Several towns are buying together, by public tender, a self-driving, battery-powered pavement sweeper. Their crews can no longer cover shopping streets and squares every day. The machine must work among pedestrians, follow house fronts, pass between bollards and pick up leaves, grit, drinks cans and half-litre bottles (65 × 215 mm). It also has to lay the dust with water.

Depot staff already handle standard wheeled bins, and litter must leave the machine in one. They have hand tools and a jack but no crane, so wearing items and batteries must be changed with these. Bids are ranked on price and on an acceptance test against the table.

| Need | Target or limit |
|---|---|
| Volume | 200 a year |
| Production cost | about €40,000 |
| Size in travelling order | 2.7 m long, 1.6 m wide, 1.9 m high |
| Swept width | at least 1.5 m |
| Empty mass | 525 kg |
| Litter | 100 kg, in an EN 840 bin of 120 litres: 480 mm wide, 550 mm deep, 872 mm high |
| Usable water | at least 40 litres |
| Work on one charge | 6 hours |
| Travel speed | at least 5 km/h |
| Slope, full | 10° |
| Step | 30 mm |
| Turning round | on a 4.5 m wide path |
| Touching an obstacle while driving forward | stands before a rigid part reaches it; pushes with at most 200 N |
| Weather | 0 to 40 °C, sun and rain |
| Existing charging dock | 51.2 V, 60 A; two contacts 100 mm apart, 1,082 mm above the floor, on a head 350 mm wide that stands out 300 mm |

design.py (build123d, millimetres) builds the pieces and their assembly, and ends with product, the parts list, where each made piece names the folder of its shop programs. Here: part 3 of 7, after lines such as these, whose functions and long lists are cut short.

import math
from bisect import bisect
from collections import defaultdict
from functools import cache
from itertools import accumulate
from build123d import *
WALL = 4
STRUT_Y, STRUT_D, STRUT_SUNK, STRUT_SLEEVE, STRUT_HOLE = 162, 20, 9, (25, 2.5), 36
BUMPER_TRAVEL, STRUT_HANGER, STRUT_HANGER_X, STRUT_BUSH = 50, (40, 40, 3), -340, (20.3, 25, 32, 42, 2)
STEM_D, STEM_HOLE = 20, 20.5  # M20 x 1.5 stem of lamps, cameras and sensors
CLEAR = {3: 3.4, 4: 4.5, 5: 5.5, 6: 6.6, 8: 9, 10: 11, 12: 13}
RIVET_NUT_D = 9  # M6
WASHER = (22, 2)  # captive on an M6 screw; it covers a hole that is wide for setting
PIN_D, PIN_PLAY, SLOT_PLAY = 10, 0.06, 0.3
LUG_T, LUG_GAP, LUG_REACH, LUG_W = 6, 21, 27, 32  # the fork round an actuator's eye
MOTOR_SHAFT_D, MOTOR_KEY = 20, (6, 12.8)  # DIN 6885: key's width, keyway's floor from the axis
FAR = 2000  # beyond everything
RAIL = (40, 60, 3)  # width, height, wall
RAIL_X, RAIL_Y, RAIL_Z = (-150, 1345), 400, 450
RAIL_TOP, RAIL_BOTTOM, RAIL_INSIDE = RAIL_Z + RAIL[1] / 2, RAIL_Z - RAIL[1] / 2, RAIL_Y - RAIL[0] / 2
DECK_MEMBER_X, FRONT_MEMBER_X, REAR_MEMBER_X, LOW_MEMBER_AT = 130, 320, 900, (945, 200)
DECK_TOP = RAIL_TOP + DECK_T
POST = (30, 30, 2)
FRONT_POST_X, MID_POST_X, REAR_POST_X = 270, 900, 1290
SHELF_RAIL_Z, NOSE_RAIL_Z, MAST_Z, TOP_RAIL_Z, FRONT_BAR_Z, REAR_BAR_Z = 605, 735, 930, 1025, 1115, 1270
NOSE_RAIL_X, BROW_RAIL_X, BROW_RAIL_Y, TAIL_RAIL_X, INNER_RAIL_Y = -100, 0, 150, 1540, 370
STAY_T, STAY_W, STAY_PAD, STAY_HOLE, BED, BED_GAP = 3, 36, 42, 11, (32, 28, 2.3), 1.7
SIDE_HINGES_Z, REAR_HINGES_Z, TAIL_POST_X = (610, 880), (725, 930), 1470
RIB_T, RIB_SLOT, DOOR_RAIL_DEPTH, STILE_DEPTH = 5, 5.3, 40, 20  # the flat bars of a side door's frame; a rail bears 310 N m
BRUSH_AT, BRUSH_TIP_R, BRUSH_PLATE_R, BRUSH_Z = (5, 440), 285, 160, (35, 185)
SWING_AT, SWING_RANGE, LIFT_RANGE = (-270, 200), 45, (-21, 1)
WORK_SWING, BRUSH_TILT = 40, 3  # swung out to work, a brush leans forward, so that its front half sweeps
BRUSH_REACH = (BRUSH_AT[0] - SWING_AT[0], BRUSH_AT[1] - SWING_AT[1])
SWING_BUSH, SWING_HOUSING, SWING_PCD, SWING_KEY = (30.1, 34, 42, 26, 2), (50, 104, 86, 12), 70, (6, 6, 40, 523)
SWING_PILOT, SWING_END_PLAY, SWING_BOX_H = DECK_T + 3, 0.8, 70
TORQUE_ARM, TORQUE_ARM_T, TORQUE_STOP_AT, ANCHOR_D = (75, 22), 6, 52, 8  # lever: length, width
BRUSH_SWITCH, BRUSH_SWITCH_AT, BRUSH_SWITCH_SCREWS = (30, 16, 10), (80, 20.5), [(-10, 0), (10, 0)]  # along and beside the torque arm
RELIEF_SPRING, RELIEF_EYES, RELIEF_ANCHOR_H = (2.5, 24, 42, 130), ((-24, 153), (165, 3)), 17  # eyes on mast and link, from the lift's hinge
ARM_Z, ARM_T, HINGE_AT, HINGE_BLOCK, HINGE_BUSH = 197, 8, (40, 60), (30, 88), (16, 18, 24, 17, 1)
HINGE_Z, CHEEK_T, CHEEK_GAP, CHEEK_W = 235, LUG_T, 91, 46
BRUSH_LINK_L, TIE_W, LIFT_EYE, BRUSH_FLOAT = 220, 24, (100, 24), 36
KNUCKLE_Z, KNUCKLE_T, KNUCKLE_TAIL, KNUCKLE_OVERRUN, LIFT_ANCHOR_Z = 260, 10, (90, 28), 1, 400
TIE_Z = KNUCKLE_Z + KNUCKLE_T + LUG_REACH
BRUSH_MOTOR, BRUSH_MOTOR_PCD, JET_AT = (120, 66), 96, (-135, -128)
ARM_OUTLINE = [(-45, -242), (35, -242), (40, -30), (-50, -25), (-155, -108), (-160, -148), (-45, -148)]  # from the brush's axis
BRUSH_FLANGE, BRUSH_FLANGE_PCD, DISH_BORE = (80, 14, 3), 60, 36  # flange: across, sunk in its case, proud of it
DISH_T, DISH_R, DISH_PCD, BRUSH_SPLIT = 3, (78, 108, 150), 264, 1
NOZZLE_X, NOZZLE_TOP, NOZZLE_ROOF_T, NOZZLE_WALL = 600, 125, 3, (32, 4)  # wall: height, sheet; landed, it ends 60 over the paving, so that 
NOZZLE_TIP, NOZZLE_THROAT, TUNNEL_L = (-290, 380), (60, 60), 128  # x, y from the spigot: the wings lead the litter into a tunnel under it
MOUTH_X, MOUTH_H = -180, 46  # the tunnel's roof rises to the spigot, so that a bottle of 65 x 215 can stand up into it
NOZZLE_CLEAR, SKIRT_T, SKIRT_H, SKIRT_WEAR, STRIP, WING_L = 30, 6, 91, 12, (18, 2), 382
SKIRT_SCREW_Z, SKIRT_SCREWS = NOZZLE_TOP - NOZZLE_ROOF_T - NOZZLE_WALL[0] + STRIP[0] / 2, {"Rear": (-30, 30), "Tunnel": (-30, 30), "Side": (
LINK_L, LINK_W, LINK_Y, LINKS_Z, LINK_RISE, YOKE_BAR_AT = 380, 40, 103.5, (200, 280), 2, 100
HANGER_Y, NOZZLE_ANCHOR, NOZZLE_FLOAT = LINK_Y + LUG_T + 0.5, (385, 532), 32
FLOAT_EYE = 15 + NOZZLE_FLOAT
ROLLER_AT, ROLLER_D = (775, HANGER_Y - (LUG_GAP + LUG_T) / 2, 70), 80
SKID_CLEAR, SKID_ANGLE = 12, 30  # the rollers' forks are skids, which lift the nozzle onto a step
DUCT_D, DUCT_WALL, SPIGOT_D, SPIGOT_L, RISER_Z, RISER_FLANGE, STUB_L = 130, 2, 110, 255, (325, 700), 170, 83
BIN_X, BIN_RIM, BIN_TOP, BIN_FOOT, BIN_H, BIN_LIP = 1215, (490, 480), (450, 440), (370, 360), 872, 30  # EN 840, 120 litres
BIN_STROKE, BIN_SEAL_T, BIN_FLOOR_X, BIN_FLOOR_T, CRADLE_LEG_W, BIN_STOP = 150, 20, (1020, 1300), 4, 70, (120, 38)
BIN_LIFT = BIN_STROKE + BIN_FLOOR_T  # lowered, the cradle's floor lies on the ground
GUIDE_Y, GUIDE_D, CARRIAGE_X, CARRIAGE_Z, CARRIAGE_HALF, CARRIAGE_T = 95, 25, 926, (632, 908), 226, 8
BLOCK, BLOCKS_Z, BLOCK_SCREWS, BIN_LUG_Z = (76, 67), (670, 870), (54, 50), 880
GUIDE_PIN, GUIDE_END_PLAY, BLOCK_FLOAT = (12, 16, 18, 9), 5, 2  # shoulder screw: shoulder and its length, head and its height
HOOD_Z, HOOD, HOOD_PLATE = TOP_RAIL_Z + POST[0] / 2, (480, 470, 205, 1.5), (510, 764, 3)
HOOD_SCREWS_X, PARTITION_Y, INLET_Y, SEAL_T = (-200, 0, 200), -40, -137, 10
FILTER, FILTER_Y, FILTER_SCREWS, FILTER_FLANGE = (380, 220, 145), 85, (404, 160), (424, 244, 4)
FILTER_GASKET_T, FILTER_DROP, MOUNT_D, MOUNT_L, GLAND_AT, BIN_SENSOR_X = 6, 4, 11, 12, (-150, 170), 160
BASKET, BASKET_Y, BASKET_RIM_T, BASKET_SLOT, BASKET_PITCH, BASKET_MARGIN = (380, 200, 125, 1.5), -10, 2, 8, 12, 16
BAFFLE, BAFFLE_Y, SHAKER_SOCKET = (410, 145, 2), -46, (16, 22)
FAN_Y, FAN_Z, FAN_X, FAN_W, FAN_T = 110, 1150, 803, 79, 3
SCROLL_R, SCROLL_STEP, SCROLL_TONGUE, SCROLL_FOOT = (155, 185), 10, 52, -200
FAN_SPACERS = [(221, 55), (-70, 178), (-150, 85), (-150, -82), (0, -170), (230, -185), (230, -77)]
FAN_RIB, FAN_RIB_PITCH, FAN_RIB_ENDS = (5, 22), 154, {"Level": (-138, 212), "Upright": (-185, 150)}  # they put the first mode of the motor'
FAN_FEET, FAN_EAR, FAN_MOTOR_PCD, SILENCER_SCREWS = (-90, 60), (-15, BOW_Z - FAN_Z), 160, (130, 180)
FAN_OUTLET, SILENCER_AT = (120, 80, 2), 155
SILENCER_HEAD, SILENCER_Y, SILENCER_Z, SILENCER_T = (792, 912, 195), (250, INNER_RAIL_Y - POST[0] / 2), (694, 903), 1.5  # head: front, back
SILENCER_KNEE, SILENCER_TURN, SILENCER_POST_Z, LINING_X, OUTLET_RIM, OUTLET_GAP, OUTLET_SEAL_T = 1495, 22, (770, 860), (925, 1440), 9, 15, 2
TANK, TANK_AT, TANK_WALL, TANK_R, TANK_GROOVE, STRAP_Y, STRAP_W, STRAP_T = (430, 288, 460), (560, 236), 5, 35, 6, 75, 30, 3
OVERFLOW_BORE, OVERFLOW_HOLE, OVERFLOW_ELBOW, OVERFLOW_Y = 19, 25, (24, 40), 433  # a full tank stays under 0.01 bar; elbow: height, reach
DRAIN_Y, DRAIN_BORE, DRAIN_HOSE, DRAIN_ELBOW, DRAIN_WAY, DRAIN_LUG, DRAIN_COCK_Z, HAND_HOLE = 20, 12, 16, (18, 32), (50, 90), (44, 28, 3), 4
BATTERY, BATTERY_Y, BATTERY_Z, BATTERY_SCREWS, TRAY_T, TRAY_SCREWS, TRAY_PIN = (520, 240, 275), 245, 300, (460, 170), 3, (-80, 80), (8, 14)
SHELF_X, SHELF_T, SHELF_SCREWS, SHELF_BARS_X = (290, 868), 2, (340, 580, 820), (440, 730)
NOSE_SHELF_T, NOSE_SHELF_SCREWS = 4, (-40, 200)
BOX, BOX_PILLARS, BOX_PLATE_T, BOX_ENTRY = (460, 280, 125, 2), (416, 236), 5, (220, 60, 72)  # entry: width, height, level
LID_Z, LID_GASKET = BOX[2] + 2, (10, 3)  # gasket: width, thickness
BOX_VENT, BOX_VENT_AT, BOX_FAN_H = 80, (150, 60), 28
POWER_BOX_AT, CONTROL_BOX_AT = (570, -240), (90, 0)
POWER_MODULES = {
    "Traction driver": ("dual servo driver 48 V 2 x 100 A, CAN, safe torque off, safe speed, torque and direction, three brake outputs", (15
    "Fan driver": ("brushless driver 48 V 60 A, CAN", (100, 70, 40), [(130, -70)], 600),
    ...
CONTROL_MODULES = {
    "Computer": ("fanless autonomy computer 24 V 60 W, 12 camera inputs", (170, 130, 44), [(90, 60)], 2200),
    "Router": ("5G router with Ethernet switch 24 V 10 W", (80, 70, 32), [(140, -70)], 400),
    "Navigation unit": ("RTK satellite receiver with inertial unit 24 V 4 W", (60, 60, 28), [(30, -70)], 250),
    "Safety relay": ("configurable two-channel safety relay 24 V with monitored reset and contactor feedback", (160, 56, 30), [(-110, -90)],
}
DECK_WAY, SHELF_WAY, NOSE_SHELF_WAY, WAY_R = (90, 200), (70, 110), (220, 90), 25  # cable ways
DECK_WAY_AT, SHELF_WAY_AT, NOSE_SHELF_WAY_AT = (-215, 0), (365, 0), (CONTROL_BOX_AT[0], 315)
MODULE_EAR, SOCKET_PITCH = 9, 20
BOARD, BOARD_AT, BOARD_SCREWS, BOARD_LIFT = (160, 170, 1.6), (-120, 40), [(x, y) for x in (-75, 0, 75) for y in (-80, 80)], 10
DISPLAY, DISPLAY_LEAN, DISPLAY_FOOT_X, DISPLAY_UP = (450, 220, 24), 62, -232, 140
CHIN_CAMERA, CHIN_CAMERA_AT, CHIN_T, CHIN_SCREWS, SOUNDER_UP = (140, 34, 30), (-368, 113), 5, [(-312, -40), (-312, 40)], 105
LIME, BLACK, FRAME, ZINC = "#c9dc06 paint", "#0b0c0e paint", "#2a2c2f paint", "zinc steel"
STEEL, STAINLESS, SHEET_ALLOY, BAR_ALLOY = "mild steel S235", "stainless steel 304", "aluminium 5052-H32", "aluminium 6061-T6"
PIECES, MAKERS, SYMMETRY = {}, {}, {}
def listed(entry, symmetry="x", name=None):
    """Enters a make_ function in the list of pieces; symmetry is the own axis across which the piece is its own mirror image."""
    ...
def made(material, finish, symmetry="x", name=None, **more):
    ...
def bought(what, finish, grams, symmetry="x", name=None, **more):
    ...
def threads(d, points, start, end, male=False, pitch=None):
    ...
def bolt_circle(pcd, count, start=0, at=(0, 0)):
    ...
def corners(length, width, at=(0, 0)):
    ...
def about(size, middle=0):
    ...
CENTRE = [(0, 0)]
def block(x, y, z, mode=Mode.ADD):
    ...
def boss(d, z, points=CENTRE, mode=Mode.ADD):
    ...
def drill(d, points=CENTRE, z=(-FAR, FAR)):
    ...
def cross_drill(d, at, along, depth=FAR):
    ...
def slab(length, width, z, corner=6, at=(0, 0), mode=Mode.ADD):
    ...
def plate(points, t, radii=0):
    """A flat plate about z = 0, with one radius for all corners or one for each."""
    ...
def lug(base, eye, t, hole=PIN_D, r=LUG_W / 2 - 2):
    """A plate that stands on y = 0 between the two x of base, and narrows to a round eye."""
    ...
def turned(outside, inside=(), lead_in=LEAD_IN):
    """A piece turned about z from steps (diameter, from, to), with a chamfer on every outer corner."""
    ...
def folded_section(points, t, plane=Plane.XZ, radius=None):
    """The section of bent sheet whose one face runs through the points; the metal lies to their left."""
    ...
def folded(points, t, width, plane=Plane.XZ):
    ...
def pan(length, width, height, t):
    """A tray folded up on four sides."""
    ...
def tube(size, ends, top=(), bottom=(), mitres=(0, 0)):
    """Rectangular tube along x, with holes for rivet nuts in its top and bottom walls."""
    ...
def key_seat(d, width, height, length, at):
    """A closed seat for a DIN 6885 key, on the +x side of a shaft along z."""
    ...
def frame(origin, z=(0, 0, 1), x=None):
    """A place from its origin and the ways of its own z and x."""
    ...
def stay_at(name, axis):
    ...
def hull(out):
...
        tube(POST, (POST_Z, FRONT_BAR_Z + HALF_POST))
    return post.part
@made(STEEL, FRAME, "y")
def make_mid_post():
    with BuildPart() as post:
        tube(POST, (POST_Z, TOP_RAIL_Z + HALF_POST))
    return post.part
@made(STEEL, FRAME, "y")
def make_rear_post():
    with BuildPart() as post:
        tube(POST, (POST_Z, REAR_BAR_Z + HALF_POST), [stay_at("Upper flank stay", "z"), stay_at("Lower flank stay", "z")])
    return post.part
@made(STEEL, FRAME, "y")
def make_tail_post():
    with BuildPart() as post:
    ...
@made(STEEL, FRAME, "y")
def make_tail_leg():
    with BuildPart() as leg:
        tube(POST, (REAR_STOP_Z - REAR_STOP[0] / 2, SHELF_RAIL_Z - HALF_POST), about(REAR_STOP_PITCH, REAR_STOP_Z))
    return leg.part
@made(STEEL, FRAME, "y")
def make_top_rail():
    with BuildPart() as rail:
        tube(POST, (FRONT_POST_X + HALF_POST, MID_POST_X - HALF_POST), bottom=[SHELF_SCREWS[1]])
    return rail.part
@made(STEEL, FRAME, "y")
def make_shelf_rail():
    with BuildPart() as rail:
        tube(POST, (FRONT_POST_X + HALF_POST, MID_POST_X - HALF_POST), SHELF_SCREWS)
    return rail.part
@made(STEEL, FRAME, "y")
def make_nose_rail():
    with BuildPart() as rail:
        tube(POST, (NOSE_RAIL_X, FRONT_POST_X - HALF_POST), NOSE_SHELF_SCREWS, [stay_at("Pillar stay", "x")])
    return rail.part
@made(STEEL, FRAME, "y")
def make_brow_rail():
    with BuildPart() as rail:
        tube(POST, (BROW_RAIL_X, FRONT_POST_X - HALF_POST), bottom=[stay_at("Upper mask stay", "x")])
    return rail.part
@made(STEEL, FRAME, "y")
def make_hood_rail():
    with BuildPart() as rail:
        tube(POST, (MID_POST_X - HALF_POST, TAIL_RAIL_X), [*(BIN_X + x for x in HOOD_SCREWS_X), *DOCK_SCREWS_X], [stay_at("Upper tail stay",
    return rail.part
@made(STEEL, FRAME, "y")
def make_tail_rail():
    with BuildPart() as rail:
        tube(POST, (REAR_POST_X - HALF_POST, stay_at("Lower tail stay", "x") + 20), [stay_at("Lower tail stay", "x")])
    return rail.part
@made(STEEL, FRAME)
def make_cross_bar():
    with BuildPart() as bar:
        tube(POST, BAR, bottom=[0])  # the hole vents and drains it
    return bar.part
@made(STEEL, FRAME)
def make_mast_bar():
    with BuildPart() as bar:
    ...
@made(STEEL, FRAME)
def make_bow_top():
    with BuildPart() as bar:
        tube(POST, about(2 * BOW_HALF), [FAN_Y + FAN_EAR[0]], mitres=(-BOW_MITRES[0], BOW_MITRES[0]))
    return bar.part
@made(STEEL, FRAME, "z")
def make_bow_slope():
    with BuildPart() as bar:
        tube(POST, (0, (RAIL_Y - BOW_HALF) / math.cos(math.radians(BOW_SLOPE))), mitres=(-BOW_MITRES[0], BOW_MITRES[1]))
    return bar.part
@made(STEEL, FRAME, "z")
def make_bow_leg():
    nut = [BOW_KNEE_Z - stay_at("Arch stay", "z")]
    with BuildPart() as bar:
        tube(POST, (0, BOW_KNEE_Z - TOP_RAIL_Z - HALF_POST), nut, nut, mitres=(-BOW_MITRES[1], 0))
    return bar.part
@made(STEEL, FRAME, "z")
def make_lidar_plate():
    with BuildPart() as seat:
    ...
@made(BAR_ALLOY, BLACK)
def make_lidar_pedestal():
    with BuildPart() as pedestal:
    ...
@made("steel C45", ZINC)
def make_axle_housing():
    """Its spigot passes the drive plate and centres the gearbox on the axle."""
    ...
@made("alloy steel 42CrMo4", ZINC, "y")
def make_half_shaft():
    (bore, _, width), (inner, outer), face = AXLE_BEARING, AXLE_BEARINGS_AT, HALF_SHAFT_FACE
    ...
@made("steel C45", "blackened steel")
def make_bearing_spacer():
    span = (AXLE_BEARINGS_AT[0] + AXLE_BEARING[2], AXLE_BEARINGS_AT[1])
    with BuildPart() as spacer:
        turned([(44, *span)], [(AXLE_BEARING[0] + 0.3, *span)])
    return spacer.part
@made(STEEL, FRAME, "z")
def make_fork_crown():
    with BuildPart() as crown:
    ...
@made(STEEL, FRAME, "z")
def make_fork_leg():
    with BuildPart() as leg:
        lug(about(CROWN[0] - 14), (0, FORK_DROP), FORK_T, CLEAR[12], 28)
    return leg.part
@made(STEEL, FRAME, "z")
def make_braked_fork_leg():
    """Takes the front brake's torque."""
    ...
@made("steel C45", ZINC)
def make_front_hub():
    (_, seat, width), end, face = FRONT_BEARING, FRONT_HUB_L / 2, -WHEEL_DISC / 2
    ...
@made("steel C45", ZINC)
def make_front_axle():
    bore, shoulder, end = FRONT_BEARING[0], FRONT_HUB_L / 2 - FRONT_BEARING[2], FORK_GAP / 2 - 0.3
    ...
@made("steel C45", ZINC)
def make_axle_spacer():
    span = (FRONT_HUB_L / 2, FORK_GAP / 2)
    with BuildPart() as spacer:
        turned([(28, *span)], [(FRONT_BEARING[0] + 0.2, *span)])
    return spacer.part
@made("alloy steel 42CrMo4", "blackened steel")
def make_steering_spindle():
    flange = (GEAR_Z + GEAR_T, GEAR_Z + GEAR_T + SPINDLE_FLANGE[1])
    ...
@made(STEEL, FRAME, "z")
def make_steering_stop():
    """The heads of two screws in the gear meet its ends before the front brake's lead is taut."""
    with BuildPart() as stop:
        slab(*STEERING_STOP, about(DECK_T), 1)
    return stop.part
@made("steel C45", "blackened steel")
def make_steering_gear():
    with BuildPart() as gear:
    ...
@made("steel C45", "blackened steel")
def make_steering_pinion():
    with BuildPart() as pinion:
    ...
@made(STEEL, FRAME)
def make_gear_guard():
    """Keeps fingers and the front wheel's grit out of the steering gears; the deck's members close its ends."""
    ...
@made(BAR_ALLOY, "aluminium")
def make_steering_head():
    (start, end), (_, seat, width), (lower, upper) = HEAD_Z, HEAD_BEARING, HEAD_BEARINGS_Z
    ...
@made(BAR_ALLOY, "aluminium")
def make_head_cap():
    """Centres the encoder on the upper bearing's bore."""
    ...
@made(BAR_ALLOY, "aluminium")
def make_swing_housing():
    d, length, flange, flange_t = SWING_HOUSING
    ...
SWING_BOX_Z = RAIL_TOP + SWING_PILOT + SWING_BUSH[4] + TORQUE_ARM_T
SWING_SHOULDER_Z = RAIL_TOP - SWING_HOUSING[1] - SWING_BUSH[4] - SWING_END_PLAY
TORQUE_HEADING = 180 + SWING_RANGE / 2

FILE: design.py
SPRING_ANCHOR_AT = Vector(SWING_AT) + Vector(TORQUE_ARM[0], 0, SWING_BOX_Z).rotate(Axis.Z, TORQUE_HEADING)
BREAKAWAY_SPRING_L = 2 * SPRING_ANCHOR_AT.Y
BRUSH_HEAD = Pos(*BRUSH_REACH, ARM_Z) * Location((0, 0, 0), Vector(0, -1).rotate(Axis.Z, -WORK_SWING), BRUSH_TILT) * Pos(0, 0, -ARM_Z)
CHEEKS_Y = about(CHEEK_GAP + CHEEK_T, HINGE_AT[1])
BRUSH_SWITCH_SEAT = Pos(0, 0, DECK_TOP) * Rot(0, 0, TORQUE_HEADING) * Pos(*BRUSH_SWITCH_AT)
RELIEF_SPRING_L = math.dist(*RELIEF_EYES) + ANCHOR_D + RELIEF_SPRING[0]


@made("structural steel S355", FRAME, "y")
def make_swing_post():
    base, top = KNUCKLE_Z + KNUCKLE_T, SWING_BOX_Z + SWING_BOX_H
    with BuildPart() as post:
        turned([(24.8, KNUCKLE_Z + 2, base), (42, base, SWING_SHOULDER_Z), (round(SWING_BUSH[0]) - PIN_PLAY, SWING_SHOULDER_Z, SWING_BOX_Z), (MOTOR_SHAFT_D, SWING_BOX_Z, top)])
        drill(8, z=(top - 20, top))
        key_seat(MOTOR_SHAFT_D, *SWING_KEY)
    return post.part


@made(STEEL, ZINC, "z")
def make_torque_arm():
    """The worm gearbox rides on the post, and only a spring holds this lever on its stop: a brush that meets a bollard folds in."""
    length, width = TORQUE_ARM
    with BuildPart() as arm:
        with BuildSketch():
            Circle(SWING_PCD / 2 + 10)
            with Locations((length / 2, 0)):
                SlotCenterToCenter(length, width)
        extrude(amount=TORQUE_ARM_T / 2, both=True)
        drill(SWING_BUSH[1] + 1)
        drill(CLEAR[6], bolt_circle(SWING_PCD, 4, 45 + SWING_RANGE - TORQUE_HEADING))
        drill(8, [(length, 0)])
    return arm.part


def hooked_coil(spring, length):
    with BuildPart() as hooked:
        add(coil(spring, length))
        for z in about(length - ANCHOR_D - spring[0], length / 2):
            cross_drill(ANCHOR_D, (0, 0, z), (0, 1, 0), FAR)  # its hooks
    return hooked.part


@made("spring steel", "zinc flake")
def make_relief_spring():
    return hooked_coil(RELIEF_SPRING, RELIEF_SPRING_L)


@made(STEEL, FRAME, "z")
def make_knuckle_plate():
    """Its tail meets the bumper's hanger before the brush meets the front wheel."""
    (near, far), end, (length, width), r = about(CHEEK_W + 2, HINGE_AT[0]), CHEEKS_Y[1] + 10, KNUCKLE_TAIL, 2 * STRUT_HANGER[2]
    corner = Vector(STRUT_HANGER_X + STRUT_HANGER[1] / 2 - r, STRUT_Y - STRUT_HANGER[0] / 2 + r) - Vector(SWING_AT)
    heading = math.degrees(math.atan2(corner.Y, corner.X) + math.asin((r + width / 2) / corner.length)) + KNUCKLE_OVERRUN
    tail = [tuple(Vector(x, side * width / 2).rotate(Axis.Z, heading))[:2] for x, side in ((28, -1), (length, -1), (length, 1), (28, 1))]
    with BuildPart() as knuckle:
        plate([(far, -18), (far, end), (near - 6, end), (-32, 15), *tail], KNUCKLE_T, (15, 4, 6, 25, 10, 6, 6, 10))
        drill(25)
    return knuckle.part


@made(STEEL, FRAME, "z")
def make_knuckle_cheek():
    with BuildPart() as cheek:
        lug(about(CHEEK_W), (0, KNUCKLE_Z - HINGE_Z), CHEEK_T, HINGE_BUSH[0], 17)
    return cheek.part


@made(STEEL, FRAME, "z")
def make_knuckle_mast():
    """Cranked round the actuator's gear case."""
    eye = LIFT_ANCHOR_Z - KNUCKLE_Z - KNUCKLE_T
    with BuildPart() as mast:
        plate([(-26, 0), (20, 0), (-18, eye - 28), (14, eye - 9), (14, eye + 14), (-20, eye + 14), (-46, eye - 24)], LUG_T, (0, 0, 6, 10, 12, 20, 25))
        drill(PIN_D, [(0, eye)])
        drill(8, [(RELIEF_EYES[0][0], RELIEF_EYES[0][1] + HINGE_Z - KNUCKLE_Z - KNUCKLE_T)])
    return mast.part


@made(STEEL, FRAME, "z")
def make_brush_link():
    """Hangs on the actuator's pin at the top of its slot; with the actuator run out, the brush floats on its bristles."""
    (x, z), half = LIFT_EYE, HINGE_BLOCK[0] / 2
    down = Vector(x, z + HINGE_Z - LIFT_ANCHOR_Z).normalized()
    top = Vector(LIFT_EYE) + down * SLOT_PLAY / 4
    foot, end = top + down * BRUSH_FLOAT, BRUSH_LINK_L - half
    with BuildPart() as link:
        plate([(half, -half), (foot.X, foot.Y - 18), (end, -half), (end, half), (x, z + 20), (half, half)], LUG_T, (0, 60, 0, 0, 30, 0))
        with BuildSketch():
            SlotCenterPoint((top + foot) / 2, top, PIN_D + SLOT_PLAY)
        extrude(amount=LUG_T, both=True, mode=Mode.SUBTRACT)
        drill(8, [RELIEF_EYES[1]])
    return link.part


@made(STEEL, FRAME, "z")
def make_tie_link():
    """Lies parallel to the brush links, so that the brush keeps its lean at every height."""
    with BuildPart() as link:
        with BuildSketch(), Locations((BRUSH_LINK_L / 2, 0)):
            SlotCenterToCenter(BRUSH_LINK_L, TIE_W)
        extrude(amount=LUG_T / 2, both=True)
        drill(PIN_D, [(0, 0), (BRUSH_LINK_L, 0)])
    return link.part


@made(STEEL, FRAME, "z")
def make_brush_arm():
    with BuildPart() as arm:
        plate(ARM_OUTLINE, ARM_T, (6, 6, 0, 0, 15, 12, 10))
        boss(BRUSH_MOTOR[0] + 10, about(ARM_T))
        drill(CLEAR[8], bolt_circle(BRUSH_MOTOR_PCD, 4, 45))
        drill(50)
        drill(STEM_HOLE, [JET_AT])
    return arm.part


def arm_cheek(y, eyes):
    """Stands plumb on the leaning arm; drawn about its hinge pin."""
    seat, x = Plane(BRUSH_HEAD * Pos(0, 0, ARM_Z + ARM_T)), HINGE_AT[0] + BRUSH_LINK_L
    foot = [(u, max(seat.intersect(Axis((x + u, v, 0), (0, 0, 1))).Z for v in about(CHEEK_T, y)) - HINGE_Z) for u in about(CHEEK_W)]
    top = eyes[-1][1] + 17
    with BuildPart() as cheek:
        plate([*foot, (16, top), (-16, top)], CHEEK_T, (0, 0, 14, 14))
        for d, z in eyes:
            drill(d, [(0, z)])
    return cheek.part


@made(STEEL, FRAME, "z")
def make_inner_arm_cheek():
    return arm_cheek(CHEEKS_Y[0], [(HINGE_BUSH[0], 0), (PIN_D, TIE_Z - HINGE_Z)])


@made(STEEL, FRAME, "z")
def make_outer_arm_cheek():
    return arm_cheek(CHEEKS_Y[1], [(HINGE_BUSH[0], 0)])


@made(STEEL, FRAME)
def make_hinge_block():
    side, length = HINGE_BLOCK
    with BuildPart() as hinge:
        Box(side, side, length)
        drill(HINGE_BUSH[1])
    return hinge.part


BRUSH_HUB_Z = ARM_Z - BRUSH_MOTOR[1] - BRUSH_FLANGE[2]  # dish and screws stay 85 over the tips of new bristles, and 41 over the paving at the end of the lift
DISH_H = BRUSH_Z[1] - BRUSH_HUB_Z + DISH_T


@made(SHEET_ALLOY, "dark grey paint")
def make_brush_dish():
    floor, mouth, rim = DISH_R
    with BuildPart() as dish:
        revolve(folded_section([(DISH_BORE / 2, 0), (floor, 0), (mouth, DISH_H), (rim, DISH_H)], DISH_T, radius=9), Axis.Z)
        drill(CLEAR[6], [*bolt_circle(BRUSH_FLANGE_PCD, 4, 45), *bolt_circle(DISH_PCD, 6, 30)])
        drill(12, bolt_circle(112, 4))  # drains
    return dish.part


# ---------------------------------------------------------------- nozzle and riser
NOZZLE_WALL_AT = frame((NOZZLE_X + NOZZLE_THROAT[0], 0, SKIRT_SCREW_Z), (-1, 0, 0))
WALL_LINE = [(NOZZLE_THROAT[1], 0), (NOZZLE_THROAT[1], TUNNEL_L), (NOZZLE_TIP[1], NOZZLE_THROAT[0] - NOZZLE_TIP[0])]  # in the wall's own x and z
WING = [Vector(x, 0, z) for x, z in WALL_LINE[1:]]
WING_WAY = (WING[1] - WING[0]).normalized()

SKIRT_SEATS = {
    "Rear": frame((0, 0, 0), (0, 0, -1)),
    "Tunnel": frame((NOZZLE_THROAT[1], 0, TUNNEL_L / 2 - SKIRT_T), (1, 0, 0), (0, 0, 1)),
    "Side": frame((WING[0] + WING[1]) / 2, (WING_WAY.Z, 0, -WING_WAY.X), WING_WAY),
}
MOUTH_LINE = [(MOUTH_X, 0), (NOZZLE_THROAT[0] - TUNNEL_L, MOUTH_H), (NOZZLE_THROAT[0], MOUTH_H)]
ROLLER_EYE = (ROLLER_AT[0] - NOZZLE_X, ROLLER_AT[2] - NOZZLE_TOP)
SKID_X, SKID_Z = (NOZZLE_THROAT[0] + 12, ROLLER_EYE[0] - 15), NOZZLE_CLEAR + SKID_CLEAR - NOZZLE_TOP
SKID_RISE = (SKID_X[1] - SKID_X[0]) * math.tan(math.radians(SKID_ANGLE))
ROLLER_TAIL = [(SKID_X[0], 0), (SKID_X[0], SKID_Z + SKID_RISE), (SKID_X[1], SKID_Z), (ROLLER_EYE[0] + 16, SKID_Z), (ROLLER_EYE[0] + 16, ROLLER_EYE[1] + 12)]
ROLLER_TAIL_RADII = (1.5, 15, 30, 12, 25)
LINK_END = Vector(LINK_L, 0, 0).rotate(Axis.Y, -LINK_RISE)
NOZZLE_PINS = [(FRONT_MEMBER_X + LINK_END.X, z + LINK_END.Z) for z in LINKS_Z]


@made(STAINLESS, "stainless steel", "z")
def make_nozzle_roof():
    (front, tip), back = NOZZLE_TIP, NOZZLE_THROAT[0] + 10
    right = [(back, HANGER_Y + 12), (front + 15, tip + 8), (front, tip + 8)]
    with BuildPart() as roof:
        plate(right + [(x, -y) for x, y in right[::-1]], NOZZLE_ROOF_T, 6)
        block((MOUTH_X + 2, NOZZLE_THROAT[0] - DUCT_WALL), about(2 * (NOZZLE_THROAT[1] - DUCT_WALL)), about(FAR), Mode.SUBTRACT)
    return roof.part


@made(STAINLESS, "stainless steel", "z")
def make_nozzle_cheek():
    """A side of the raised mouth."""
    with BuildPart() as cheek:
        plate([(NOZZLE_THROAT[0], 0), *MOUTH_LINE[::-1]], DUCT_WALL, (0, 0, 0, 1))
    return cheek.part


@made(STAINLESS, "stainless steel")
def make_nozzle_back():
    with BuildPart() as back:
        Box(MOUTH_H, 2 * (NOZZLE_THROAT[1] - DUCT_WALL), DUCT_WALL)
    return back.part


@made(STAINLESS, "stainless steel", "y")
def make_nozzle_hood():
    with BuildPart() as hood:
        folded(MOUTH_LINE, DUCT_WALL, 2 * NOZZLE_THROAT[1])
        drill(SPIGOT_D - 2 * DUCT_WALL)
    return hood.part


@made(STAINLESS, "stainless steel", "y")
def make_nozzle_wall():
    """One wing, with its side of the tunnel and half of the back."""
    height, t = NOZZLE_WALL
    with BuildPart() as wall:
        folded([(0, 0), *WALL_LINE], t, height, Plane.XZ.offset((height - STRIP[0]) / 2))
        for which, seat in SKIRT_SEATS.items():
            pierce([seat * Pos(x, 0) for x in SKIRT_SCREWS[which]], 5)
    return wall.part


@made(STAINLESS, "stainless steel", "y")
def make_left_nozzle_wall():
    return mirror(make_nozzle_wall(), Plane.XZ)


@made(STAINLESS, "stainless steel", "z")
def make_nozzle_upright():
    eyes = [(x - NOZZLE_X, z - NOZZLE_TOP) for x, z in NOZZLE_PINS]
    x, high = eyes[1]
    with BuildPart() as upright:
        mast = [(x + 26, 25), (x + 18, high + 18), (x - 18, high + 18), (x - 30, 30), (0, 20)]
        plate([(0, 0), *ROLLER_TAIL, *mast], LUG_T, (0, *ROLLER_TAIL_RADII, 40, 16, 16, 25, 10))
        drill(PIN_D, [*eyes, ROLLER_EYE])
    return upright.part


@made(STAINLESS, "stainless steel", "z")
def make_roller_arm():
    with BuildPart() as arm:
        plate([(0, 0), *ROLLER_TAIL, (SKID_X[0] + 30, 30), (0, 20)], LUG_T, (0, *ROLLER_TAIL_RADII, 40, 10))
        drill(PIN_D, [ROLLER_EYE])
    return arm.part


def duct(d, length):
    with BuildPart() as pipe:
        boss(d, (0, length))
        drill(d - 2 * DUCT_WALL)
    return pipe.part


@made(STAINLESS, "stainless steel")
def make_nozzle_spigot():
    return duct(SPIGOT_D, SPIGOT_L)


@made(STAINLESS, "stainless steel")
def make_riser():
    return duct(DUCT_D, RISER_Z[1] - RISER_Z[0])


@made(STAINLESS, "stainless steel")
def make_hood_stub():
    return duct(DUCT_D, STUB_L)


RISER_SCREWS = corners(RISER_FLANGE - 30, RISER_FLANGE - 30)


@made(STAINLESS, "stainless steel", "z")
def make_riser_flange():
    with BuildPart() as flange:
        slab(RISER_FLANGE, RISER_FLANGE, about(3), 12)
        drill(DUCT_D + 0.2)
        drill(CLEAR[6], RISER_SCREWS)
    return flange.part


@made("foam", "black foam", "z")
def make_riser_wiper():
    with BuildPart() as wiper:
        boss(DUCT_D - 2 * DUCT_WALL - 0.1, about(SEAL_T))
        drill(SPIGOT_D)
    return wiper.part


def strip(length, screws):
    with BuildPart() as bar:
        slab(length, STRIP[0], about(STRIP[1]), 3)
        drill(CLEAR[5], [(x, 0) for x in screws])
    return bar.part


def skirt(length, screws):
    """As it wears, it is let down along its slots."""
    with BuildPart() as rubber:
        slab(length, SKIRT_H, about(SKIRT_T), 3, (0, NOZZLE_CLEAR + SKIRT_H / 2 - SKIRT_SCREW_Z))
        with BuildSketch(), Locations(*[(x, SKIRT_WEAR / 2) for x in screws]):
            SlotCenterToCenter(SKIRT_WEAR, SKIRT_T, rotation=90)
        extrude(amount=SKIRT_T, both=True, mode=Mode.SUBTRACT)
    return rubber.part


@made("rubber NR", "black rubber", "z")
def make_rear_skirt():
    return skirt(2 * NOZZLE_THROAT[1], SKIRT_SCREWS["Rear"])


@made("rubber NR", "black rubber", "z")
def make_side_skirt():
    return skirt(WING_L, SKIRT_SCREWS["Side"])


@made("rubber NR", "black rubber", "z")
def make_tunnel_skirt():
    return skirt(TUNNEL_L, SKIRT_SCREWS["Tunnel"])


@made(STAINLESS, "stainless steel", "z")
def make_tunnel_strip():
    return strip(TUNNEL_L - 10, SKIRT_SCREWS["Tunnel"])


@made(STAINLESS, "stainless steel", "z")
def make_rear_strip():
    return strip(2 * NOZZLE_THROAT[1] - 10, SKIRT_SCREWS["Rear"])


@made(STAINLESS, "stainless steel", "z")
def make_side_strip():
    return strip(WING_L - 10, SKIRT_SCREWS["Side"])


@made(STEEL, FRAME, "z")
def make_nozzle_link():
    with BuildPart() as link:
        with BuildSketch(), Locations((LINK_L / 2, 0)):
            SlotCenterToCenter(LINK_L, LINK_W)
        extrude(amount=LUG_T / 2, both=True)
        drill(PIN_D, [(0, 0), (LINK_L, 0)])
        drill(14, [(YOKE_BAR_AT, 0)])  # drains the yoke's bar
    return link.part


@made(STEEL, FRAME, "z")
def make_float_lug():
    """Its slot lets the nozzle follow the ground 50 mm up and down while the actuator stands still."""
    with BuildPart() as eye:
        lug(about(LUG_W), (0, FLOAT_EYE), LUG_T)
        with BuildSketch(), Locations((0, FLOAT_EYE - NOZZLE_FLOAT / 2 - SLOT_PLAY / 4)):
            SlotCenterToCenter(NOZZLE_FLOAT, PIN_D + SLOT_PLAY, rotation=90)
        extrude(amount=LUG_T, both=True, mode=Mode.SUBTRACT)
    return eye.part


@made(STEEL, FRAME)
def make_yoke_bar():
    with BuildPart() as bar:
        tube(POST, about(2 * LINK_Y - LUG_T))
    return bar.part


# ---------------------------------------------------------------- bin lift and hood
GUIDE_TOP = MAST_Z - HALF_POST - GUIDE_END_PLAY


@made("hardened shaft steel", "chrome")
def make_guide_rod():
    """Screwed down at its foot; its head floats on a shoulder screw in the mast bar."""
    top = GUIDE_TOP
    with BuildPart() as guide:
        turned([(GUIDE_D - 0.04, RAIL_TOP, top)], lead_in=0)
        drill(10, z=(RAIL_TOP, RAIL_TOP + 25))
        drill(10, z=(top - 25, top))
    return guide.part


@made(STEEL, FRAME, "z")
def make_carriage_plate():
    with BuildPart() as carriage:
        block(about(2 * CARRIAGE_HALF), CARRIAGE_Z, about(CARRIAGE_T))
        drill(CLEAR[8], [p for y in (-GUIDE_Y, GUIDE_Y) for z in BLOCKS_Z for p in corners(*BLOCK_SCREWS, (y, z))])
    return carriage.part


@made(STEEL, FRAME, "z")
def make_cradle_arm():
    """Its leg carries the floor that the bin stands on; its head guides the bin under the rim, up to a step."""
    (near, far), front, top, root = BIN_FLOOR_X, BIN_X - BIN_RIM[0] / 2 - 1, BIN_LIFT + BIN_H - BIN_LIP - 8, CARRIAGE_X - 6
    leg = [(near, CARRIAGE_Z[0] - 70), (near, BIN_LIFT), (far, BIN_LIFT), (far, BIN_LIFT + 25), (near + CRADLE_LEG_W, BIN_LIFT + 75), (near + CRADLE_LEG_W, top - 70)]
    head = [(BIN_X, top - 30), (BIN_X, top), (front, top), (front, top + 24), (root, top + 24), (root, CARRIAGE_Z[0] + 10), (root + 40, CARRIAGE_Z[0] + 10)]
    with BuildPart() as arm:
        plate(leg + head, LUG_T, (40, 0, 0, 10, 30, 30, 10, 10, 0, 3, 10, 3, 10))
        drill(100, [((root + near + CRADLE_LEG_W) / 2, z) for z in about(150, 800)])
    return arm.part


@made(STEEL, FRAME, "z")
def make_cradle_floor():
    with BuildPart() as floor:
        slab(BIN_FLOOR_X[1] - BIN_FLOOR_X[0], 2 * (CARRIAGE_HALF + LUG_T + 3), about(BIN_FLOOR_T), 3)
    return floor.part


@made(STAINLESS, "stainless steel", "z")
def make_bin_stop():
    """Stands behind the rim of the raised bin."""
    with BuildPart() as tab:
        slab(*BIN_STOP, about(HOOD_PLATE[2]), 3)
    return tab.part


INLET_WINDOW = (400, 160)
SHAKER_SCREWS = corners(60, 70)
SHAKER_END = Plane((60, 0, 31), z_dir=(1, 0, 0))
HOOD_GLAND = Plane((GLAND_AT[0], -HOOD[1] / 2, HOOD[2] - GLAND_AT[1]), (1, 0, 0), (0, -1, 0))  # these two in the hood's own frame
BIN_SENSOR_SEAT = Plane((BIN_SENSOR_X, -INLET_Y - 6, HOOD[3]))


@made(STAINLESS, "stainless steel", "z")
def make_hood_plate():
    with BuildPart() as lid:
        slab(*HOOD_PLATE[:2], about(HOOD_PLATE[2]), 12)
        slab(*INLET_WINDOW, about(FAR), 15, (0, INLET_Y + 6), Mode.SUBTRACT)
        slab(FILTER[0] + 4, FILTER[1] + 4, about(FAR), 4, (0, FILTER_Y), Mode.SUBTRACT)
        drill(RIVET_NUT_D, corners(*FILTER_SCREWS, (0, FILTER_Y)))
        drill(CLEAR[6], [(x, y) for x in HOOD_SCREWS_X for y in about(2 * INNER_RAIL_Y)])
    return lid.part


@made(STAINLESS, "stainless steel")
def make_hood():
    """Drawn open side up."""
    with BuildPart() as hood:
        pan(*HOOD)
        for y in (INLET_Y, FAN_Y):
            cross_drill(DUCT_D - 2 * DUCT_WALL, (-HOOD[0] / 2, -y, HOOD_Z + HOOD_PLATE[2] + HOOD[2] - FAN_Z), (1, 0, 0), 10)
        pierce([HOOD_GLAND, BIN_SENSOR_SEAT], STEM_HOLE)
    return hood.part


@made(STAINLESS, "stainless steel", "z")
def make_hood_partition():
    (front, back), height = about(HOOD[0] - 2 * HOOD[3] - 0.4), HOOD[2] - HOOD[3]
    with BuildPart() as wall:
        plate([(front, 0), (back, 0), (back, height), (front, height)], HOOD[3], (0, 0, 3, 3))
    return wall.part


@made(STAINLESS, "stainless steel", "y")
def make_deflector():
    """Turns the litter down into the bin."""
    with BuildPart() as vane:
        extrude(folded_section([(240, -185), (240, 0), (0, 0)][::-1], -HOOD[3], radius=150), amount=INLET_WINDOW[1] / 2, both=True)
    return vane.part


@made(STAINLESS, "stainless steel", "z")
def make_baffle():
    """Hangs into the bin between inlet and basket: the litter goes on down while the air turns under it."""
    (front, back), depth = about(BAFFLE[0]), BAFFLE[1]
    with BuildPart() as baffle:
        plate([(front, -depth), (back, -depth), (back, 0), (front, 0)], BAFFLE[2], (20, 20, 0, 0))
    return baffle.part


@made(STAINLESS, "stainless steel")
def make_leaf_basket():
    """0.22 m2 of screen under the filter, which the air meets at 1.1 m/s. Its four walls face gaps of 20 to 35 mm, so a bag over the floor leaves them open."""
    length, width, height, _ = BASKET
    count = lambda span: int((span - 2 * BASKET_MARGIN) // BASKET_PITCH)
    row = (width - 2 * BASKET_MARGIN) / 2
    with BuildPart() as basket:
        pan(*BASKET)
        with GridLocations(BASKET_PITCH, row, count(length), 2):
            Box(BASKET_SLOT, row - 6, height, mode=Mode.SUBTRACT)
        for turn, span in ((0, length), (90, width)):
            with Locations(Pos(0, 0, height / 2) * Rot(0, 0, turn)), GridLocations(BASKET_PITCH, 1, count(span), 1):
                Box(BASKET_SLOT, FAR, height - 2 * BASKET_MARGIN, mode=Mode.SUBTRACT)
    return basket.part


@made(STAINLESS, "stainless steel", "z")
def make_basket_rim():
    with BuildPart() as rim:
        slab(*FILTER_FLANGE[:2], about(BASKET_RIM_T), 12)
        slab(BASKET[0] - 10, BASKET[1] - 10, about(FAR), 4, (0, BASKET_Y), Mode.SUBTRACT)
        drill(CLEAR[6], corners(*FILTER_SCREWS))
    return rim.part


@made("foam", "black foam", "z")
def make_bin_seal():
    with BuildPart() as seal:
        slab(BIN_RIM[0] + 16, BIN_RIM[1] + 16, about(BIN_SEAL_T), 48)
        slab(BIN_TOP[0] - 20, BIN_TOP[1] - 16, about(FAR), 12, mode=Mode.SUBTRACT)
    return seal.part


@made("foam", "black foam", "z")
def make_filter_gasket():
    with BuildPart() as gasket:
        slab(*FILTER_FLANGE[:2], about(FILTER_GASKET_T))
        slab(FILTER[0] + 2, FILTER[1] + 2, about(FAR), 4, mode=Mode.SUBTRACT)
        drill(MOUNT_D + 0.5, corners(*FILTER_SCREWS))
    return gasket.part


# ---------------------------------------------------------------- fan
SCROLL_OUT = 2 * SCROLL_R[1] - SCROLL_R[0]
TONGUE_AT = Vector(SCROLL_R[0], 0).rotate(Axis.Z, -SCROLL_TONGUE)


@made(STEEL, FRAME, "z")
def make_fan_inlet_plate():
    foot = MAST_Z - FAN_Z
    with BuildPart() as side:
        plate([(-172, foot - 15), (242, foot - 15), (242, 212), (-172, 212)], FAN_T, (60, 8, 135, 125))
        drill(DUCT_D - 2 * DUCT_WALL)
        drill(CLEAR[6], [(x, foot) for x in (*FAN_FEET, *SILENCER_SCREWS)])
    return side.part


@made(STEEL, FRAME, "z")
def make_fan_motor_plate():
    x, z = FAN_EAR
    with BuildPart() as side:
        plate([(-172, SCROLL_FOOT), (242, SCROLL_FOOT), (242, 212), (x + 50, 212), (x + 18, z + 12), (x - 18, z + 12), (x - 45, 212), (-172, 212)], FAN_T, (90, 8, 135, 20, 10, 10, 10, 100))
        drill(40)
        drill(CLEAR[6], [*FAN_SPACERS, FAN_EAR, *bolt_circle(FAN_MOTOR_PCD, 4, 45)])
    return side.part


def make_fan_rib(which):
    """Four of these, halved into each other, frame the motor and carry it to the spacers."""
    (start, end), (t, depth) = FAN_RIB_ENDS[which], FAN_RIB
    with BuildPart() as bar:
        plate([(start, 0), (end, 0), (end, depth), (start, depth)], t, (0, 0, 15, 15))
        for x in about(FAN_RIB_PITCH):
            block(about(RIB_SLOT, x), about(depth + 0.2, depth * (which == "Level")), about(FAR), Mode.SUBTRACT)
    return bar.part


for title in FAN_RIB_ENDS:
    made(STEEL, FRAME, "z", f"{title} fan rib")(lambda title=title: make_fan_rib(title))


@made(STEEL, FRAME, "z")
def make_fan_scroll():
    small, large = SCROLL_R
    with BuildPart() as scroll:
        with BuildSketch():
            with BuildLine():
                for t in (0, 1.5):
                    first = CenterArc((0, 0), small + t, 180, 180 - SCROLL_TONGUE)
                    second = CenterArc((large - small, SCROLL_STEP), large + t, 0, 180)
                    Line(first @ 0, second @ 1)
                    Line(second @ 0, (SCROLL_OUT + t, SCROLL_FOOT))
                Line(TONGUE_AT, first @ 1)
                Line((SCROLL_OUT, SCROLL_FOOT), (SCROLL_OUT + t, SCROLL_FOOT))
            make_face()
        extrude(amount=FAN_W / 2, both=True)
    return scroll.part


@made(STEEL, FRAME, "z")
def make_fan_tongue():
    with BuildPart() as tongue:
        slab(TONGUE_AT.Y - SCROLL_FOOT, FAN_W, about(1.5), 0)
    return tongue.part


@made(STEEL, FRAME)
def make_fan_spacer():
    with BuildPart() as spacer:
        boss(14, (0, FAN_W))
        drill(6, z=(0, 18))
    return spacer.part


@made("foam", "black foam", "z")
def make_fan_gasket():
    with BuildPart() as gasket:
        boss(DUCT_D + 25, about(SEAL_T))
        drill(DUCT_D - 12)
    return gasket.part


OUTLET_NUTS = [Plane((y - SILENCER_AT, MAST_Z - FAN_Z - SCROLL_FOOT, FAN_OUTLET[1] / 2)) for y in SILENCER_SCREWS]
OUTLET_L = FAN_Z + SCROLL_FOOT - SILENCER_Z[1] - SILENCER_T
SILENCER_W, SILENCER_H, SILENCER_LEVEL = SILENCER_Y[1] - SILENCER_Y[0], SILENCER_Z[1] - SILENCER_Z[0], sum(SILENCER_Z) / 2
SILENCER_WAY = Vector(1, 0, 0).rotate(Axis.Z, SILENCER_TURN)
SILENCER_NUTS = [Plane((TAIL_POST_X, SILENCER_Y[1], z), (1, 0, 0), (0, 1, 0)) for z in SILENCER_POST_Z]
OUTER_WALL = [(SILENCER_HEAD[0], SILENCER_HEAD[2] + SILENCER_T), (SILENCER_HEAD[0], SILENCER_Y[1]), (SILENCER_KNEE, SILENCER_Y[1])]
INNER_WALL = [SILENCER_HEAD[::2], SILENCER_HEAD[1:], (SILENCER_HEAD[1], SILENCER_Y[0]), (SILENCER_KNEE + SILENCER_W * math.tan(math.radians(SILENCER_TURN / 2)), SILENCER_Y[0])]


@cache
def outlet_seat():
    """The back of the silencer's flange, which lies parallel to the tail's grille."""
    knee = (Vector(OUTER_WALL[-1]) + Vector(INNER_WALL[-1])) / 2
    a, b, c, d = (on_skin(knee + Vector(0, y, z), SILENCER_WAY, -WALL).origin for y, z in corners(SILENCER_W, SILENCER_H, (0, SILENCER_LEVEL)))
    normal = (c - b).cross(d - a)
    return Plane((a + b + c + d) / 4, Vector(0, 0, 1).cross(normal), normal).offset(-OUTLET_GAP - STAY_T)


def wall_end(wall, z):
    return tuple(outlet_seat().intersect(Axis((*wall[-1], z), SILENCER_WAY)) - SILENCER_WAY * (0.4 if wall is OUTER_WALL else 0.05))[:2]


def silencer_wall(wall, t):
    low, high = (Vector(*wall_end(wall, z), z) for z in SILENCER_Z)
    with BuildPart() as side:
        extrude(folded_section([*wall, wall_end(wall, 0)], t, Plane.XY.offset(SILENCER_Z[0]), abs(t) * (1 if t > 0 else 2)), amount=SILENCER_H, dir=(0, 0, 1))
        split(bisect_by=Plane(low, z_dir=(high - low).cross(SILENCER_WAY.rotate(Axis.Z, 90))))
    return side.part


def silencer_cover(z):
    with BuildPart() as cover:
        plate([*INNER_WALL, wall_end(INNER_WALL, z), wall_end(OUTER_WALL, z), *OUTER_WALL[:0:-1]], SILENCER_T)
    return cover.part


@made("aluminium 6063-T6", "aluminium")
def make_fan_outlet():
    w, h, t = FAN_OUTLET
    with BuildPart() as outlet:
        block(about(w), (-OUTLET_L, 0), about(h))
        block(about(w - 2 * t), (-OUTLET_L, 0), about(h - 2 * t), Mode.SUBTRACT)
        pierce(OUTLET_NUTS, RIVET_NUT_D)
    return outlet.part


@made(SHEET_ALLOY, "aluminium")
def make_silencer():
    """The outer wall of a lined duct that takes the fan's air past the bin and out through the tail, at 14 m/s."""
    with BuildPart() as silencer:
        add(silencer_wall(OUTER_WALL, -SILENCER_T))
        pierce(SILENCER_NUTS, RIVET_NUT_D)
    return silencer.part


@made(SHEET_ALLOY, "aluminium")
def make_silencer_inner_wall():
    return silencer_wall(INNER_WALL, SILENCER_T)


@made(SHEET_ALLOY, "aluminium", "z")
def make_silencer_floor():
    return silencer_cover(SILENCER_Z[0])


@made(SHEET_ALLOY, "aluminium", "z")
def make_silencer_lid():
    w, h, t = FAN_OUTLET
    with BuildPart() as lid:
        add(silencer_cover(SILENCER_Z[1] + SILENCER_T))
        slab(h - 2 * t, w - 2 * t, about(FAR), 2, (FAN_X + FAN_W - h / 2, FAN_Y + SILENCER_AT), Mode.SUBTRACT)
    return lid.part


def outlet_frame(t):
    with BuildPart() as rim:
        slab(SILENCER_W + 2 * OUTLET_RIM, SILENCER_H + 2 * OUTLET_RIM, about(t))
        slab(SILENCER_W - OUTLET_RIM, SILENCER_H - OUTLET_RIM, about(FAR), 3, mode=Mode.SUBTRACT)
    return rim.part


@made(SHEET_ALLOY, "aluminium", "z")
def make_silencer_flange():
    return outlet_frame(STAY_T)


@bought("self-adhesive foam strip 10 x 25, 0.7 m", "black foam", 15, material="foam")
def make_outlet_seal():
    """The tail squeezes it to between 13 and 21 mm."""
    with BuildPart() as seal:
        add(outlet_seat().offset(STAY_T + OUTLET_SEAL_T / 2).location * outlet_frame(OUTLET_SEAL_T))
        add(hull(-WALL / 4), mode=Mode.INTERSECT)
    return seal.part


@made("foam", "black foam", "z")
def make_silencer_lining():
    with BuildPart() as lining:
        slab(LINING_X[1] - LINING_X[0], SILENCER_H - 12, about(SEAL_T), 2)
    return lining.part


# ---------------------------------------------------------------- tank, shelves and boxes
TANK_PORTS = {
    "fill": Plane((150, 0, TANK[2] / 2)),
    "level": Plane((0, 0, TANK[2] / 2)),
    "vent": Plane((-150, 0, TANK[2] / 2)),
    "outlet": Plane((-TANK[0] / 2, 0, 55 - TANK[2] / 2), (0, 1, 0), (-1, 0, 0)),
    "drain": Plane((0, DRAIN_Y, -TANK[2] / 2), (-1, 0, 0), (0, 0, -1)),
}
HAND_HOLE_SEAT = Plane((0, TANK[1] / 2, 0), (1, 0, 0), (0, 1, 0))
STRAP_FOOT = TANK[0] / 2 + 20
STRAP_SCREWS = corners(2 * STRAP_FOOT, 2 * STRAP_Y, TANK_AT)
PILLARS = corners(*BOX_PILLARS)
CONTROL_PILLARS = corners(*BOX_PILLARS[::-1], CONTROL_BOX_AT)
STAND_SCREWS = [(DISPLAY_FOOT_X + 130, y) for y in (-45, 45)]
SHELF_NUTS = [*STRAP_SCREWS, *corners(*BOX_PILLARS, POWER_BOX_AT), *[(NOZZLE_X + x, y) for x, y in RISER_SCREWS]]
NOSE_SHELF_NUTS = [*CONTROL_PILLARS, *STAND_SCREWS, *[(stay_at("Lower mask stay", "x"), y) for y in about(2 * stay_at("Lower mask stay", "y"))]]
DISPLAY_SEAT = Plane(Vector(DISPLAY_UP, 0, 0).rotate(Axis.Y, -DISPLAY_LEAN), (0, 1, 0), Vector(0, 0, 1).rotate(Axis.Y, -DISPLAY_LEAN))


def tank_body(inset):
    """The tank's outside, or its room, with two grooves for the straps."""
    (length, width, height), floor = TANK, STRAP_W / 2 + inset / 5
    rows = [(width / 2 - inset, 0), (STRAP_Y + floor + 14, 0), (STRAP_Y + floor, TANK_GROOVE), (STRAP_Y - floor, TANK_GROOVE), (STRAP_Y - floor - 14, 0)]
    with BuildPart() as body:
        for y, sunk in rows + [(-y, sunk) for y, sunk in rows[::-1]]:
            with BuildSketch(Plane.XZ.offset(y)):
                RectangleRounded(length - 2 * (inset + sunk), height - 2 * (inset + sunk), TANK_R - inset - sunk)
        loft(ruled=True)
        fillet([edge for end in (0, -1) for edge in body.faces().sort_by(Axis.Y)[end].edges()], 25 - inset)
    return body.part


@made("HDPE", "white plastic")
def make_tank():
    with BuildPart() as tank:
        add(tank_body(0))
        add(tank_body(TANK_WALL), mode=Mode.SUBTRACT)
        for port, seat in TANK_PORTS.items():
            pierce([seat], OVERFLOW_HOLE if port == "vent" else STEM_HOLE)
        pierce([HAND_HOLE_SEAT], HAND_HOLE)
    return tank.part


@made(STEEL, FRAME, "y")
def make_tank_strap():
    half, height, end = TANK[0] / 2 - TANK_GROOVE, TANK[2] - TANK_GROOVE, STRAP_FOOT + 9
    line = [(-end, 0), (-half, 0), (-half, height), (half, height), (half, 0), (end, 0)]
    with BuildPart() as strap:
        extrude(folded_section(line, STRAP_T, radius=(STRAP_T, TANK_R - TANK_GROOVE, TANK_R - TANK_GROOVE, STRAP_T)), amount=STRAP_W / 2, both=True)
        drill(CLEAR[6], [(-STRAP_FOOT, 0), (STRAP_FOOT, 0)])
    return strap.part


@made(STEEL, FRAME, "y")
def make_battery_tray():
    """Hangs under two members, whose pins lead it onto its screw holes; it is lowered on a jack and drawn out through the side door."""
    span, flange = REAR_MEMBER_X - FRONT_MEMBER_X, RAIL_BOTTOM - BATTERY_Z
    wall, edge = (span - RAIL[0]) / 2 - 2, span / 2 + 16
    with BuildPart() as tray:
        folded([(-edge, flange), (-wall, flange), (-wall, 0), (wall, 0), (wall, flange), (edge, flange)], TRAY_T, BATTERY[1] + 5)
        drill(CLEAR[6] + 1, corners(span, 2 * TRAY_SCREWS[1]))
        drill(TRAY_PIN[0] + 1, [(x, 0) for x in about(span)])
        drill(CLEAR[8], corners(*BATTERY_SCREWS))
    return tray.part


@made(STEEL, FRAME, "y")
def make_shelf():
    front, back = SHELF_X
    with BuildPart() as shelf:
        folded([(front, 28), (front, 0), (back, 0), (back, 28)], SHELF_T, 2 * RAIL_Y + POST[0])
        drill(DUCT_D + 3, [(NOZZLE_X, 0)])
        slab(*SHELF_WAY, about(FAR), WAY_R, SHELF_WAY_AT, Mode.SUBTRACT)
        slab(*DRAIN_WAY, about(FAR), 20, (TANK_AT[0], TANK_AT[1] + DRAIN_Y), Mode.SUBTRACT)
        drill(CLEAR[6], [(x, y) for x in SHELF_SCREWS for y in about(2 * RAIL_Y)])
        drill(RIVET_NUT_D, SHELF_NUTS)
    return shelf.part


@made(SHEET_ALLOY, "aluminium", "z")
def make_nose_shelf():
    edge, back = RAIL_Y + HALF_POST, FRONT_POST_X - 30
    with BuildPart() as shelf:
        plate([(back, -edge), (back, edge), (NOSE_RAIL_X, edge), (-240, 200), (-240, -200), (NOSE_RAIL_X, -edge)], NOSE_SHELF_T, 12)
        drill(CLEAR[6], [(x, y) for x in NOSE_SHELF_SCREWS for y in about(2 * RAIL_Y)])
        drill(RIVET_NUT_D, NOSE_SHELF_NUTS)
        for y in about(2 * NOSE_SHELF_WAY_AT[1]):
            slab(*NOSE_SHELF_WAY, about(FAR), WAY_R, (NOSE_SHELF_WAY_AT[0], y), Mode.SUBTRACT)
    return shelf.part


ENTRY_SEATS = [Plane((side * BOX[0] / 2, 0, BOX_ENTRY[2]), (0, 1, 0), (side, 0, 0)) for side in (1, -1)]
VENT_SEATS = [Plane((side * BOX_VENT_AT[0], -side * BOX[1] / 2, BOX_VENT_AT[1]), (1, 0, 0), (0, -side, 0)) for side in (1, -1)]


@made(SHEET_ALLOY, "aluminium")
def make_box():
    with BuildPart() as box:
        pan(*BOX)
        drill(CLEAR[6], PILLARS)
        with BuildSketch(*ENTRY_SEATS):
            RectangleRounded(*BOX_ENTRY[:2], 10)
        with BuildSketch(*VENT_SEATS):
            RectangleRounded(BOX_VENT, BOX_VENT, 4)
        extrude(amount=-BOX[3], mode=Mode.SUBTRACT)
    return box.part


@made(SHEET_ALLOY, "aluminium")
def make_box_lid():
    length, width, _, t = BOX
    with BuildPart() as lid:
        pan(length + 4 * t + 1, width + 4 * t + 1, 16, t)
        drill(CLEAR[6], PILLARS)
    return lid.part


@made("foam", "black foam", "z")
def make_lid_gasket():
    (length, width), (band_w, t) = BOX[:2], LID_GASKET
    with BuildPart() as gasket:
        slab(length + 1, width + 1, about(t), 2)
        slab(length - 2 * band_w, width - 2 * band_w, about(FAR), 4, mode=Mode.SUBTRACT)
    return gasket.part


@made(SHEET_ALLOY, "aluminium", "z")
def make_power_plate():
    return module_plate(POWER_MODULES, [])


@made(SHEET_ALLOY, "aluminium", "z")
def make_control_plate():
    return module_plate(CONTROL_MODULES, [(BOARD_AT[0] + x, BOARD_AT[1] + y) for x, y in BOARD_SCREWS])


def module_screws(size, at=(0, 0)):
    return [(x, at[1]) for x in about(size[0] + MODULE_EAR + 1, at[0])]


def module_plate(modules, board_screws):
    with BuildPart() as base:
        slab(BOX[0] - 16, BOX[1] - 16, about(BOX_PLATE_T))
        drill(CLEAR[6], PILLARS)
        drill(4, [p for _, size, places, _ in modules.values() for at in places for p in module_screws(size, at)])
        drill(3, board_screws)
    return base.part


@made("FR4", "green plastic")
def make_sweeping_controller():
    with BuildPart() as board:
        slab(*BOARD[:2], (0, BOARD[2]), 0)
        drill(3.2, BOARD_SCREWS)
    return board.part


@made(SHEET_ALLOY, "aluminium", "y")
def make_display_stand():
    tip = Vector(DISPLAY_UP + 70, 0).rotate(Axis.Z, DISPLAY_LEAN)
    with BuildPart() as stand:
        folded([(tip.X, tip.Y), (0, 0), (150, 0)], 3, 130)
        drill(CLEAR[6], [(x - DISPLAY_FOOT_X, y) for x, y in STAND_SCREWS], (0, 3))
        pierce([DISPLAY_SEAT.location * Pos(x, y) for x, y in corners(100, 100)], CLEAR[4])  # VESA 100
    return stand.part


CHIN_SEAT = Plane((CHIN_CAMERA_AT[0], 0, CHIN_CAMERA_AT[1]), (0, 1, 0), (-1, 0, 0))
CHIN_CAMERA_SCREWS = [(-47.5, 0), (47.5, 0)]


@made(STEEL, FRAME, "y")
def make_chin_bracket():
    x, z = CHIN_CAMERA_AT
    with BuildPart() as bracket:
        folded([(CHIN_SCREWS[0][0] + 16, RAIL_TOP), (x, RAIL_TOP), (x, z - 15)], CHIN_T, 124)
        drill(CLEAR[6], CHIN_SCREWS)
        pierce([CHIN_SEAT.location * Pos(*p) for p in CHIN_CAMERA_SCREWS], CLEAR[4])
        pierce([CHIN_SEAT], 16)  # the camera's lead
        pierce([CHIN_SEAT.location * Pos(0, -SOUNDER_UP)], STEM_HOLE)
    return bracket.part


# ---------------------------------------------------------------- standard parts
SCREW_HEADS = {  # diameter, height, key
    "ISO4762": {3: (5.5, 3, 2.5), 4: (7, 4, 3), 5: (8.5, 5, 4), 6: (10, 6, 5), 8: (13, 8, 6), 10: (16, 10, 8), 12: (18, 12, 10)},
    "ISO7380": {6: (10.5, 3.3, 4), 8: (14, 4.4, 5)},
    "ISO4017": {12: (18, 7.5, 0)},
}
SCREW_KINDS = {"Cap screw": "ISO4762", "Button screw": "ISO7380", "Bolt": "ISO4017"}


def make_screw(standard, d, length):
    across, height, key = SCREW_HEADS[standard][d]
    with BuildPart() as screw:
        boss(d, (-length, 0))
        chamfer(screw.edges().sort_by(Axis.Z)[0], d / 10)
        with BuildSketch():
            Circle(across / 2) if key else RegularPolygon(across / 2, 6, major_radius=False)
        extrude(amount=height)
        if key:
            chamfer(screw.edges().sort_by(Axis.Z)[-1], height * (0.7 if standard == "ISO7380" else 0.1))
            with BuildSketch(Plane.XY.offset(height)):
                RegularPolygon(key / 2, 6, major_radius=False)
            extrude(amount=-0.55 * height, mode=Mode.SUBTRACT)
    return screw.part


def make_washer_screw(d, length):
    with BuildPart() as screw:
        with Locations((0, 0, WASHER[1])):
            add(make_screw("ISO4762", d, length))
        boss(WASHER[0], (0, WASHER[1]))
    return screw.part

def screw_piece(kind, d, length):
    name = f"{kind} M{d}x{length}"
    if name not in PIECES and kind in SCREW_KINDS:
        listed({"bought": f"{SCREW_KINDS[kind]} M{d}x{length}"}, name=name)(lambda: make_screw(SCREW_KINDS[kind], d, length))
    elif name not in PIECES:
        shank = threads(d, CENTRE, 0, WASHER[1] - length, True)
        bought(f"socket screw M{d} x {length} with a captive wide washer", ZINC, 12, name=name, threads=shank)(lambda: make_washer_screw(d, length))
    return name


def ring(bore, d, z):
    with BuildPart() as part:
        boss(d, z)
        drill(bore)
    return part.part


def e_clip(groove, d, t):
    with BuildPart() as clip:
        add(ring(groove, d, (0, t)))
        block((0, d), about(0.7 * groove), (0, t), Mode.SUBTRACT)
    return clip.part


def parallel_key(width, height, length, _):
    with BuildPart() as key:
        with BuildSketch():
            SlotOverall(length, width)
        extrude(amount=height)
    return key.part
